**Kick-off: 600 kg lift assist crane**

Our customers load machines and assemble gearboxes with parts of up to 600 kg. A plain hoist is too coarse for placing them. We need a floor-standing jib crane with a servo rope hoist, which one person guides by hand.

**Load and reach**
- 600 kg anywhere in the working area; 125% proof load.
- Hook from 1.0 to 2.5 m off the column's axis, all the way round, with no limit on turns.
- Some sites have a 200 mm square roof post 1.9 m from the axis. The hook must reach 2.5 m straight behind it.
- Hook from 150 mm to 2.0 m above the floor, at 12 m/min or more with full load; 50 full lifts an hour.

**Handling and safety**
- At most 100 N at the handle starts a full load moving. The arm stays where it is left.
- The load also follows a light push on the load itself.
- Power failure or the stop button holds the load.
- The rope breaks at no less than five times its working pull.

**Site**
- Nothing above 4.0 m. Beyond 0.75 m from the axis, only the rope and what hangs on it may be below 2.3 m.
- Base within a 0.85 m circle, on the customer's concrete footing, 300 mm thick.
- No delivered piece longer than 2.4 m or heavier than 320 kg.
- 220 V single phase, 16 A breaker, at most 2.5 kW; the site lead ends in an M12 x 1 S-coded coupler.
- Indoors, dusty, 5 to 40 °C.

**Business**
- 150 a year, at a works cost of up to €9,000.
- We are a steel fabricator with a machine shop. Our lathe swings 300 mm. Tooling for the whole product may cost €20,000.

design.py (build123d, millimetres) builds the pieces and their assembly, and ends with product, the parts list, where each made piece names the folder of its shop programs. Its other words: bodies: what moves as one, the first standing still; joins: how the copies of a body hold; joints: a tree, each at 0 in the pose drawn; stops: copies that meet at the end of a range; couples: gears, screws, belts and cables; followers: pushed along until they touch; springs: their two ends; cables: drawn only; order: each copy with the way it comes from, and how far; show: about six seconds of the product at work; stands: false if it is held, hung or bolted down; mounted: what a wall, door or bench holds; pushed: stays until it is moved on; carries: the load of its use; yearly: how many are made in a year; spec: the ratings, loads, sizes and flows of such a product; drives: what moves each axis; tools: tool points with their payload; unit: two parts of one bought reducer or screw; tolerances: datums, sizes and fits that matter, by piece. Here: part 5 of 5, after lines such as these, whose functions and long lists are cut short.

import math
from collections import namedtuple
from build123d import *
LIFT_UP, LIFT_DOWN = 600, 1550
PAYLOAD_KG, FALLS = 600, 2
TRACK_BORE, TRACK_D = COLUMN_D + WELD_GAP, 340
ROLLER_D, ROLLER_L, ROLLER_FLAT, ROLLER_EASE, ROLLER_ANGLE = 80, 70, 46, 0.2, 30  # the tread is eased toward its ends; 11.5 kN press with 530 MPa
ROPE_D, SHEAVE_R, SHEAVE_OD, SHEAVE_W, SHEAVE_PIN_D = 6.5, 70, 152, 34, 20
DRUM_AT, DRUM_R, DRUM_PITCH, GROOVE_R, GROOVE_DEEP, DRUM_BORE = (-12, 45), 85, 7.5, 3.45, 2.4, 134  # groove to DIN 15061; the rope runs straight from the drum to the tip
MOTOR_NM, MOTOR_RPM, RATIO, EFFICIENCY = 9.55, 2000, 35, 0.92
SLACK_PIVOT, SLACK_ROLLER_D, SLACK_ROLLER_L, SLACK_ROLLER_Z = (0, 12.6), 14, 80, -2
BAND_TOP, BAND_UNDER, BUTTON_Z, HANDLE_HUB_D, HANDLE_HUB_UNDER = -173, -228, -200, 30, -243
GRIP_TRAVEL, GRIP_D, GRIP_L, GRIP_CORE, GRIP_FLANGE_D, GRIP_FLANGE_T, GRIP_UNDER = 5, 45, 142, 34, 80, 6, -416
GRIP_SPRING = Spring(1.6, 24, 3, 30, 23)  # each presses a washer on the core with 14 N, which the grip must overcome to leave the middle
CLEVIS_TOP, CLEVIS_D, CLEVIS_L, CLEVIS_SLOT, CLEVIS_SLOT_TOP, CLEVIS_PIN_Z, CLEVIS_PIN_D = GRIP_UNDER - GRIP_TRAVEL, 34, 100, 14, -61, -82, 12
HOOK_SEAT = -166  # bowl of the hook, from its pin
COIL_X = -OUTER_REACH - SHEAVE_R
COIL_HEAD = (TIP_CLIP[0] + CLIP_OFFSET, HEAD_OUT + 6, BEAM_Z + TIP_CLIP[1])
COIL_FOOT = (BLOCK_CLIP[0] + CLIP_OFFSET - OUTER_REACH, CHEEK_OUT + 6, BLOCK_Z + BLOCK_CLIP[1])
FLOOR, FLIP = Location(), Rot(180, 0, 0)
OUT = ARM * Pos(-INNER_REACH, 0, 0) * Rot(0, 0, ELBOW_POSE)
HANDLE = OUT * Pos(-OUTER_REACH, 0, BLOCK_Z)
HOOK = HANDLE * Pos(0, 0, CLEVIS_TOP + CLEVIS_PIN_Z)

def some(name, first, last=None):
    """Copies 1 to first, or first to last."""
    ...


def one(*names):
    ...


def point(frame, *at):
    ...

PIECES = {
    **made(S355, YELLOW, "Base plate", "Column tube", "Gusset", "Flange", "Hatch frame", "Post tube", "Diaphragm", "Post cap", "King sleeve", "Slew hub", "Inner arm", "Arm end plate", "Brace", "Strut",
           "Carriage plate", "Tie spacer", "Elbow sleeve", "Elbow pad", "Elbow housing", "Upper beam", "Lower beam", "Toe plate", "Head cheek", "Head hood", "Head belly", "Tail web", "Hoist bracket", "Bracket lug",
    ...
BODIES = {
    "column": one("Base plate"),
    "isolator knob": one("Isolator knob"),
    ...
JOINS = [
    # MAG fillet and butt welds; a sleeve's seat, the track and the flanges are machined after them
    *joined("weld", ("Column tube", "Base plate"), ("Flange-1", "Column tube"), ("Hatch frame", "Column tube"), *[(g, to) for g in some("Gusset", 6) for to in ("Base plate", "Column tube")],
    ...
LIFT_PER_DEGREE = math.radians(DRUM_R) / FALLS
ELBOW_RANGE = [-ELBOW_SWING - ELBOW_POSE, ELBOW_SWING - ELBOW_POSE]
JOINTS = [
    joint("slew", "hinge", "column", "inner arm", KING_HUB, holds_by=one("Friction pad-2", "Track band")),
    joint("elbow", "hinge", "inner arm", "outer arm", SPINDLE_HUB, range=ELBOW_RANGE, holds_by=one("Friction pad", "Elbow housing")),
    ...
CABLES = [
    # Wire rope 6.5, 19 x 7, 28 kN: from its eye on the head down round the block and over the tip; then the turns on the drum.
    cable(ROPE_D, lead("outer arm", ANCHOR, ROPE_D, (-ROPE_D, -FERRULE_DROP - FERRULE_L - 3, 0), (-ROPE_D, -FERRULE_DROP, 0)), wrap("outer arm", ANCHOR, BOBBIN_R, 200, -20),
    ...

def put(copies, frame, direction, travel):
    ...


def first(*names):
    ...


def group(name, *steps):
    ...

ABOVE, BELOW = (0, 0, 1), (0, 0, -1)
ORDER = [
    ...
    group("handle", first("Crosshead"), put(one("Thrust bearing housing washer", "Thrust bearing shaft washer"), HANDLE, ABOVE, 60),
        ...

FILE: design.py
          group("cone", first("Handle cone"), put("Sensor ring", HANDLE, BELOW, 30), put("Hand sensor", HANDLE, BELOW, 40), put("Hand sensor nut", HANDLE, ABOVE, 40)),
          put(["@cone"], HANDLE, BELOW, 260), put(some("Handle screw", 3), HANDLE, BELOW, 60),
          put("Grip spring-1", HANDLE, BELOW, 240), put("Shim ring-1", HANDLE, BELOW, 220), put("Grip core", HANDLE, BELOW, 220), put("Core pin", HANDLE, (0, 1, 0), 40),
          group("grip", first("Grip sleeve"), put("Rubber grip", HANDLE, ABOVE, 180), put("Ring magnet", HANDLE, ABOVE, 20)), put(["@grip"], HANDLE, BELOW, 230),
          put("Shim ring-2", HANDLE, BELOW, 80), put("Grip spring-2", HANDLE, BELOW, 80), put("Hook clevis", HANDLE, BELOW, 60), put("Spring pin-3", HANDLE, (0, 1, 0), 60),
          put(one("Hook", "Hook latch"), HANDLE, BELOW, 50), put("Hook bolt", HANDLE, (0, -1, 0), 70), put("Hook bolt nut", HANDLE, (0, 1, 0), 30), put("Signal plug-2", HANDLE, ABOVE, 30)),
    put(["@handle"], FLOOR, BELOW, 100),
    {"put": one("Coiled cable"), "in_place": "threaded"}, put(one("Signal plug-3", "Load plug"), OUT, (0, 1, 0), 30), put("Rope ferrule", FLOOR, BELOW, 40),
]


def working(seconds, drum, grip, slew=0, elbow=0, swivel=0):
    wheels = {name: round(drum * DRUM_R / r) for name, r in (("tip sheave", SHEAVE_R), ("block sheave", FALLS * SHEAVE_R), ("slack roller", SLACK_ROLLER_D / 2))}
    rollers = {name: round(slew * TRACK_D / ROLLER_D) for name in ("near roller", "far roller")}
    return {"move": {"drum": drum, "grip": grip, "slew": slew, "elbow": elbow, "swivel": swivel, **wheels, **rollers}, "seconds": seconds}


DRUM_NM = round(MOTOR_NM * RATIO * EFFICIENCY)
HOOK_POINT, RATED_N = point(HOOK, 0, 0, HOOK_SEAT), round(PAYLOAD_KG * 9.81)

product = {
    "name": "Folding-arm jib crane with servo rope hoist (intelligent lift assist), 600 kg",
    "yearly": 150,
    "pieces": PIECES,
    "bodies": BODIES,
    "joins": JOINS,
    "joints": JOINTS,
    "stops": [{"joint": "elbow", "at": ELBOW_RANGE[0], "between": one("Lower beam", "Rubber buffer-1")}, {"joint": "elbow", "at": ELBOW_RANGE[1], "between": one("Lower beam", "Rubber buffer-2")},
              {"joint": "grip", "at": GRIP_TRAVEL, "between": one("Grip sleeve", "Handle band")}, {"joint": "grip", "at": -GRIP_TRAVEL, "between": one("Grip sleeve", "Hook clevis")},
              {"joint": "upper washer", "at": 0, "between": one("Shim ring-1", "Grip core")}, {"joint": "lower washer", "at": 0, "between": one("Shim ring-2", "Grip core")}],
    "followers": [{"joint": "upper washer", "between": one("Shim ring-1", "Grip sleeve"), "toward": -1}, {"joint": "lower washer", "between": one("Shim ring-2", "Grip sleeve"), "toward": 1},
                  {"joint": "slew slip ring", "between": one("Slew slip ring rotor", "Slip ring drive screw"), "pushed": True},
                  {"joint": "handle slip ring", "between": one("Handle slip ring stator", "Handle cap"), "pushed": True}],
    "couples": [{"follows": "lift", "drive": "drum", "ratio": round(LIFT_PER_DEGREE, 4), "drum": "Drum-1"},
                {"follows": "rotor", "drive": "drum", "ratio": RATIO, "between": one("Reducer input", "Reducer output"), "unit": True}],
    "drives": [{"joint": "drum", "by": one("Motor stator", "Motor rotor"), "rated": DRUM_NM, "peak": 2 * DRUM_NM, "speed": round(6 * MOTOR_RPM / RATIO), "brake": True}],
    "tools": [{"on": "Hook-1", "at": HOOK_POINT, "payload_kg": PAYLOAD_KG}],
    "springs": [{"copy": "Grip spring-1", "from": ["upper washer", point(HANDLE, 0, 0, HANDLE_HUB_UNDER - GRIP_SPRING.fitted)], "to": ["handle", point(HANDLE, 0, 0, HANDLE_HUB_UNDER)]},
                {"copy": "Grip spring-2", "from": ["handle", point(HANDLE, 0, 0, CLEVIS_TOP)], "to": ["lower washer", point(HANDLE, 0, 0, CLEVIS_TOP + GRIP_SPRING.fitted)]},
                {"copy": "Coiled cable-1", "from": ["block", point(OUT, COIL_X, 0, COIL_FOOT[2])], "to": ["outer arm", point(OUT, COIL_X, 0, COIL_HEAD[2])]}],
    "cables": CABLES,
    "order": ORDER,
    "show": [working(2, 1500, -4), working(1.5, 200, 4), working(2.5, 200, 0, 70, -130, 120), working(1.5, 1100, -4, 70, -130, 120), working(2.5, 0, 0)],
    "carries": [{"on": ["Hook-1"], "newtons": RATED_N}],
    "tolerances": {"together": [["Hoist housing", "Motor plate"], ["Hoist housing", "Control plate"], *[["Handle shaft", mate] for mate in ("Shaft nut", "Grip core", "Hook clevis")]]},
    "stands": False,
    "mounted": ["Base plate-1", *some("Anchor stud", 6)],
    "spec": {"grams": 760000, "volts": 220, "watts": 2500,
             "mates": [["Mains socket-1", "M12x1"]],  # for the coupler of the site's supply lead
             "loads": [{"on": "Hook-1", "newtons": RATED_N, "way": [0, 0, -1], "at": HOOK_POINT}],
             "work": [{"drive": "drum", "by": "motor", "out": "lift", "travel": LIFT_UP + LIFT_DOWN, "newtons": RATED_N, "rated": 1000 * DRUM_NM}]},
}
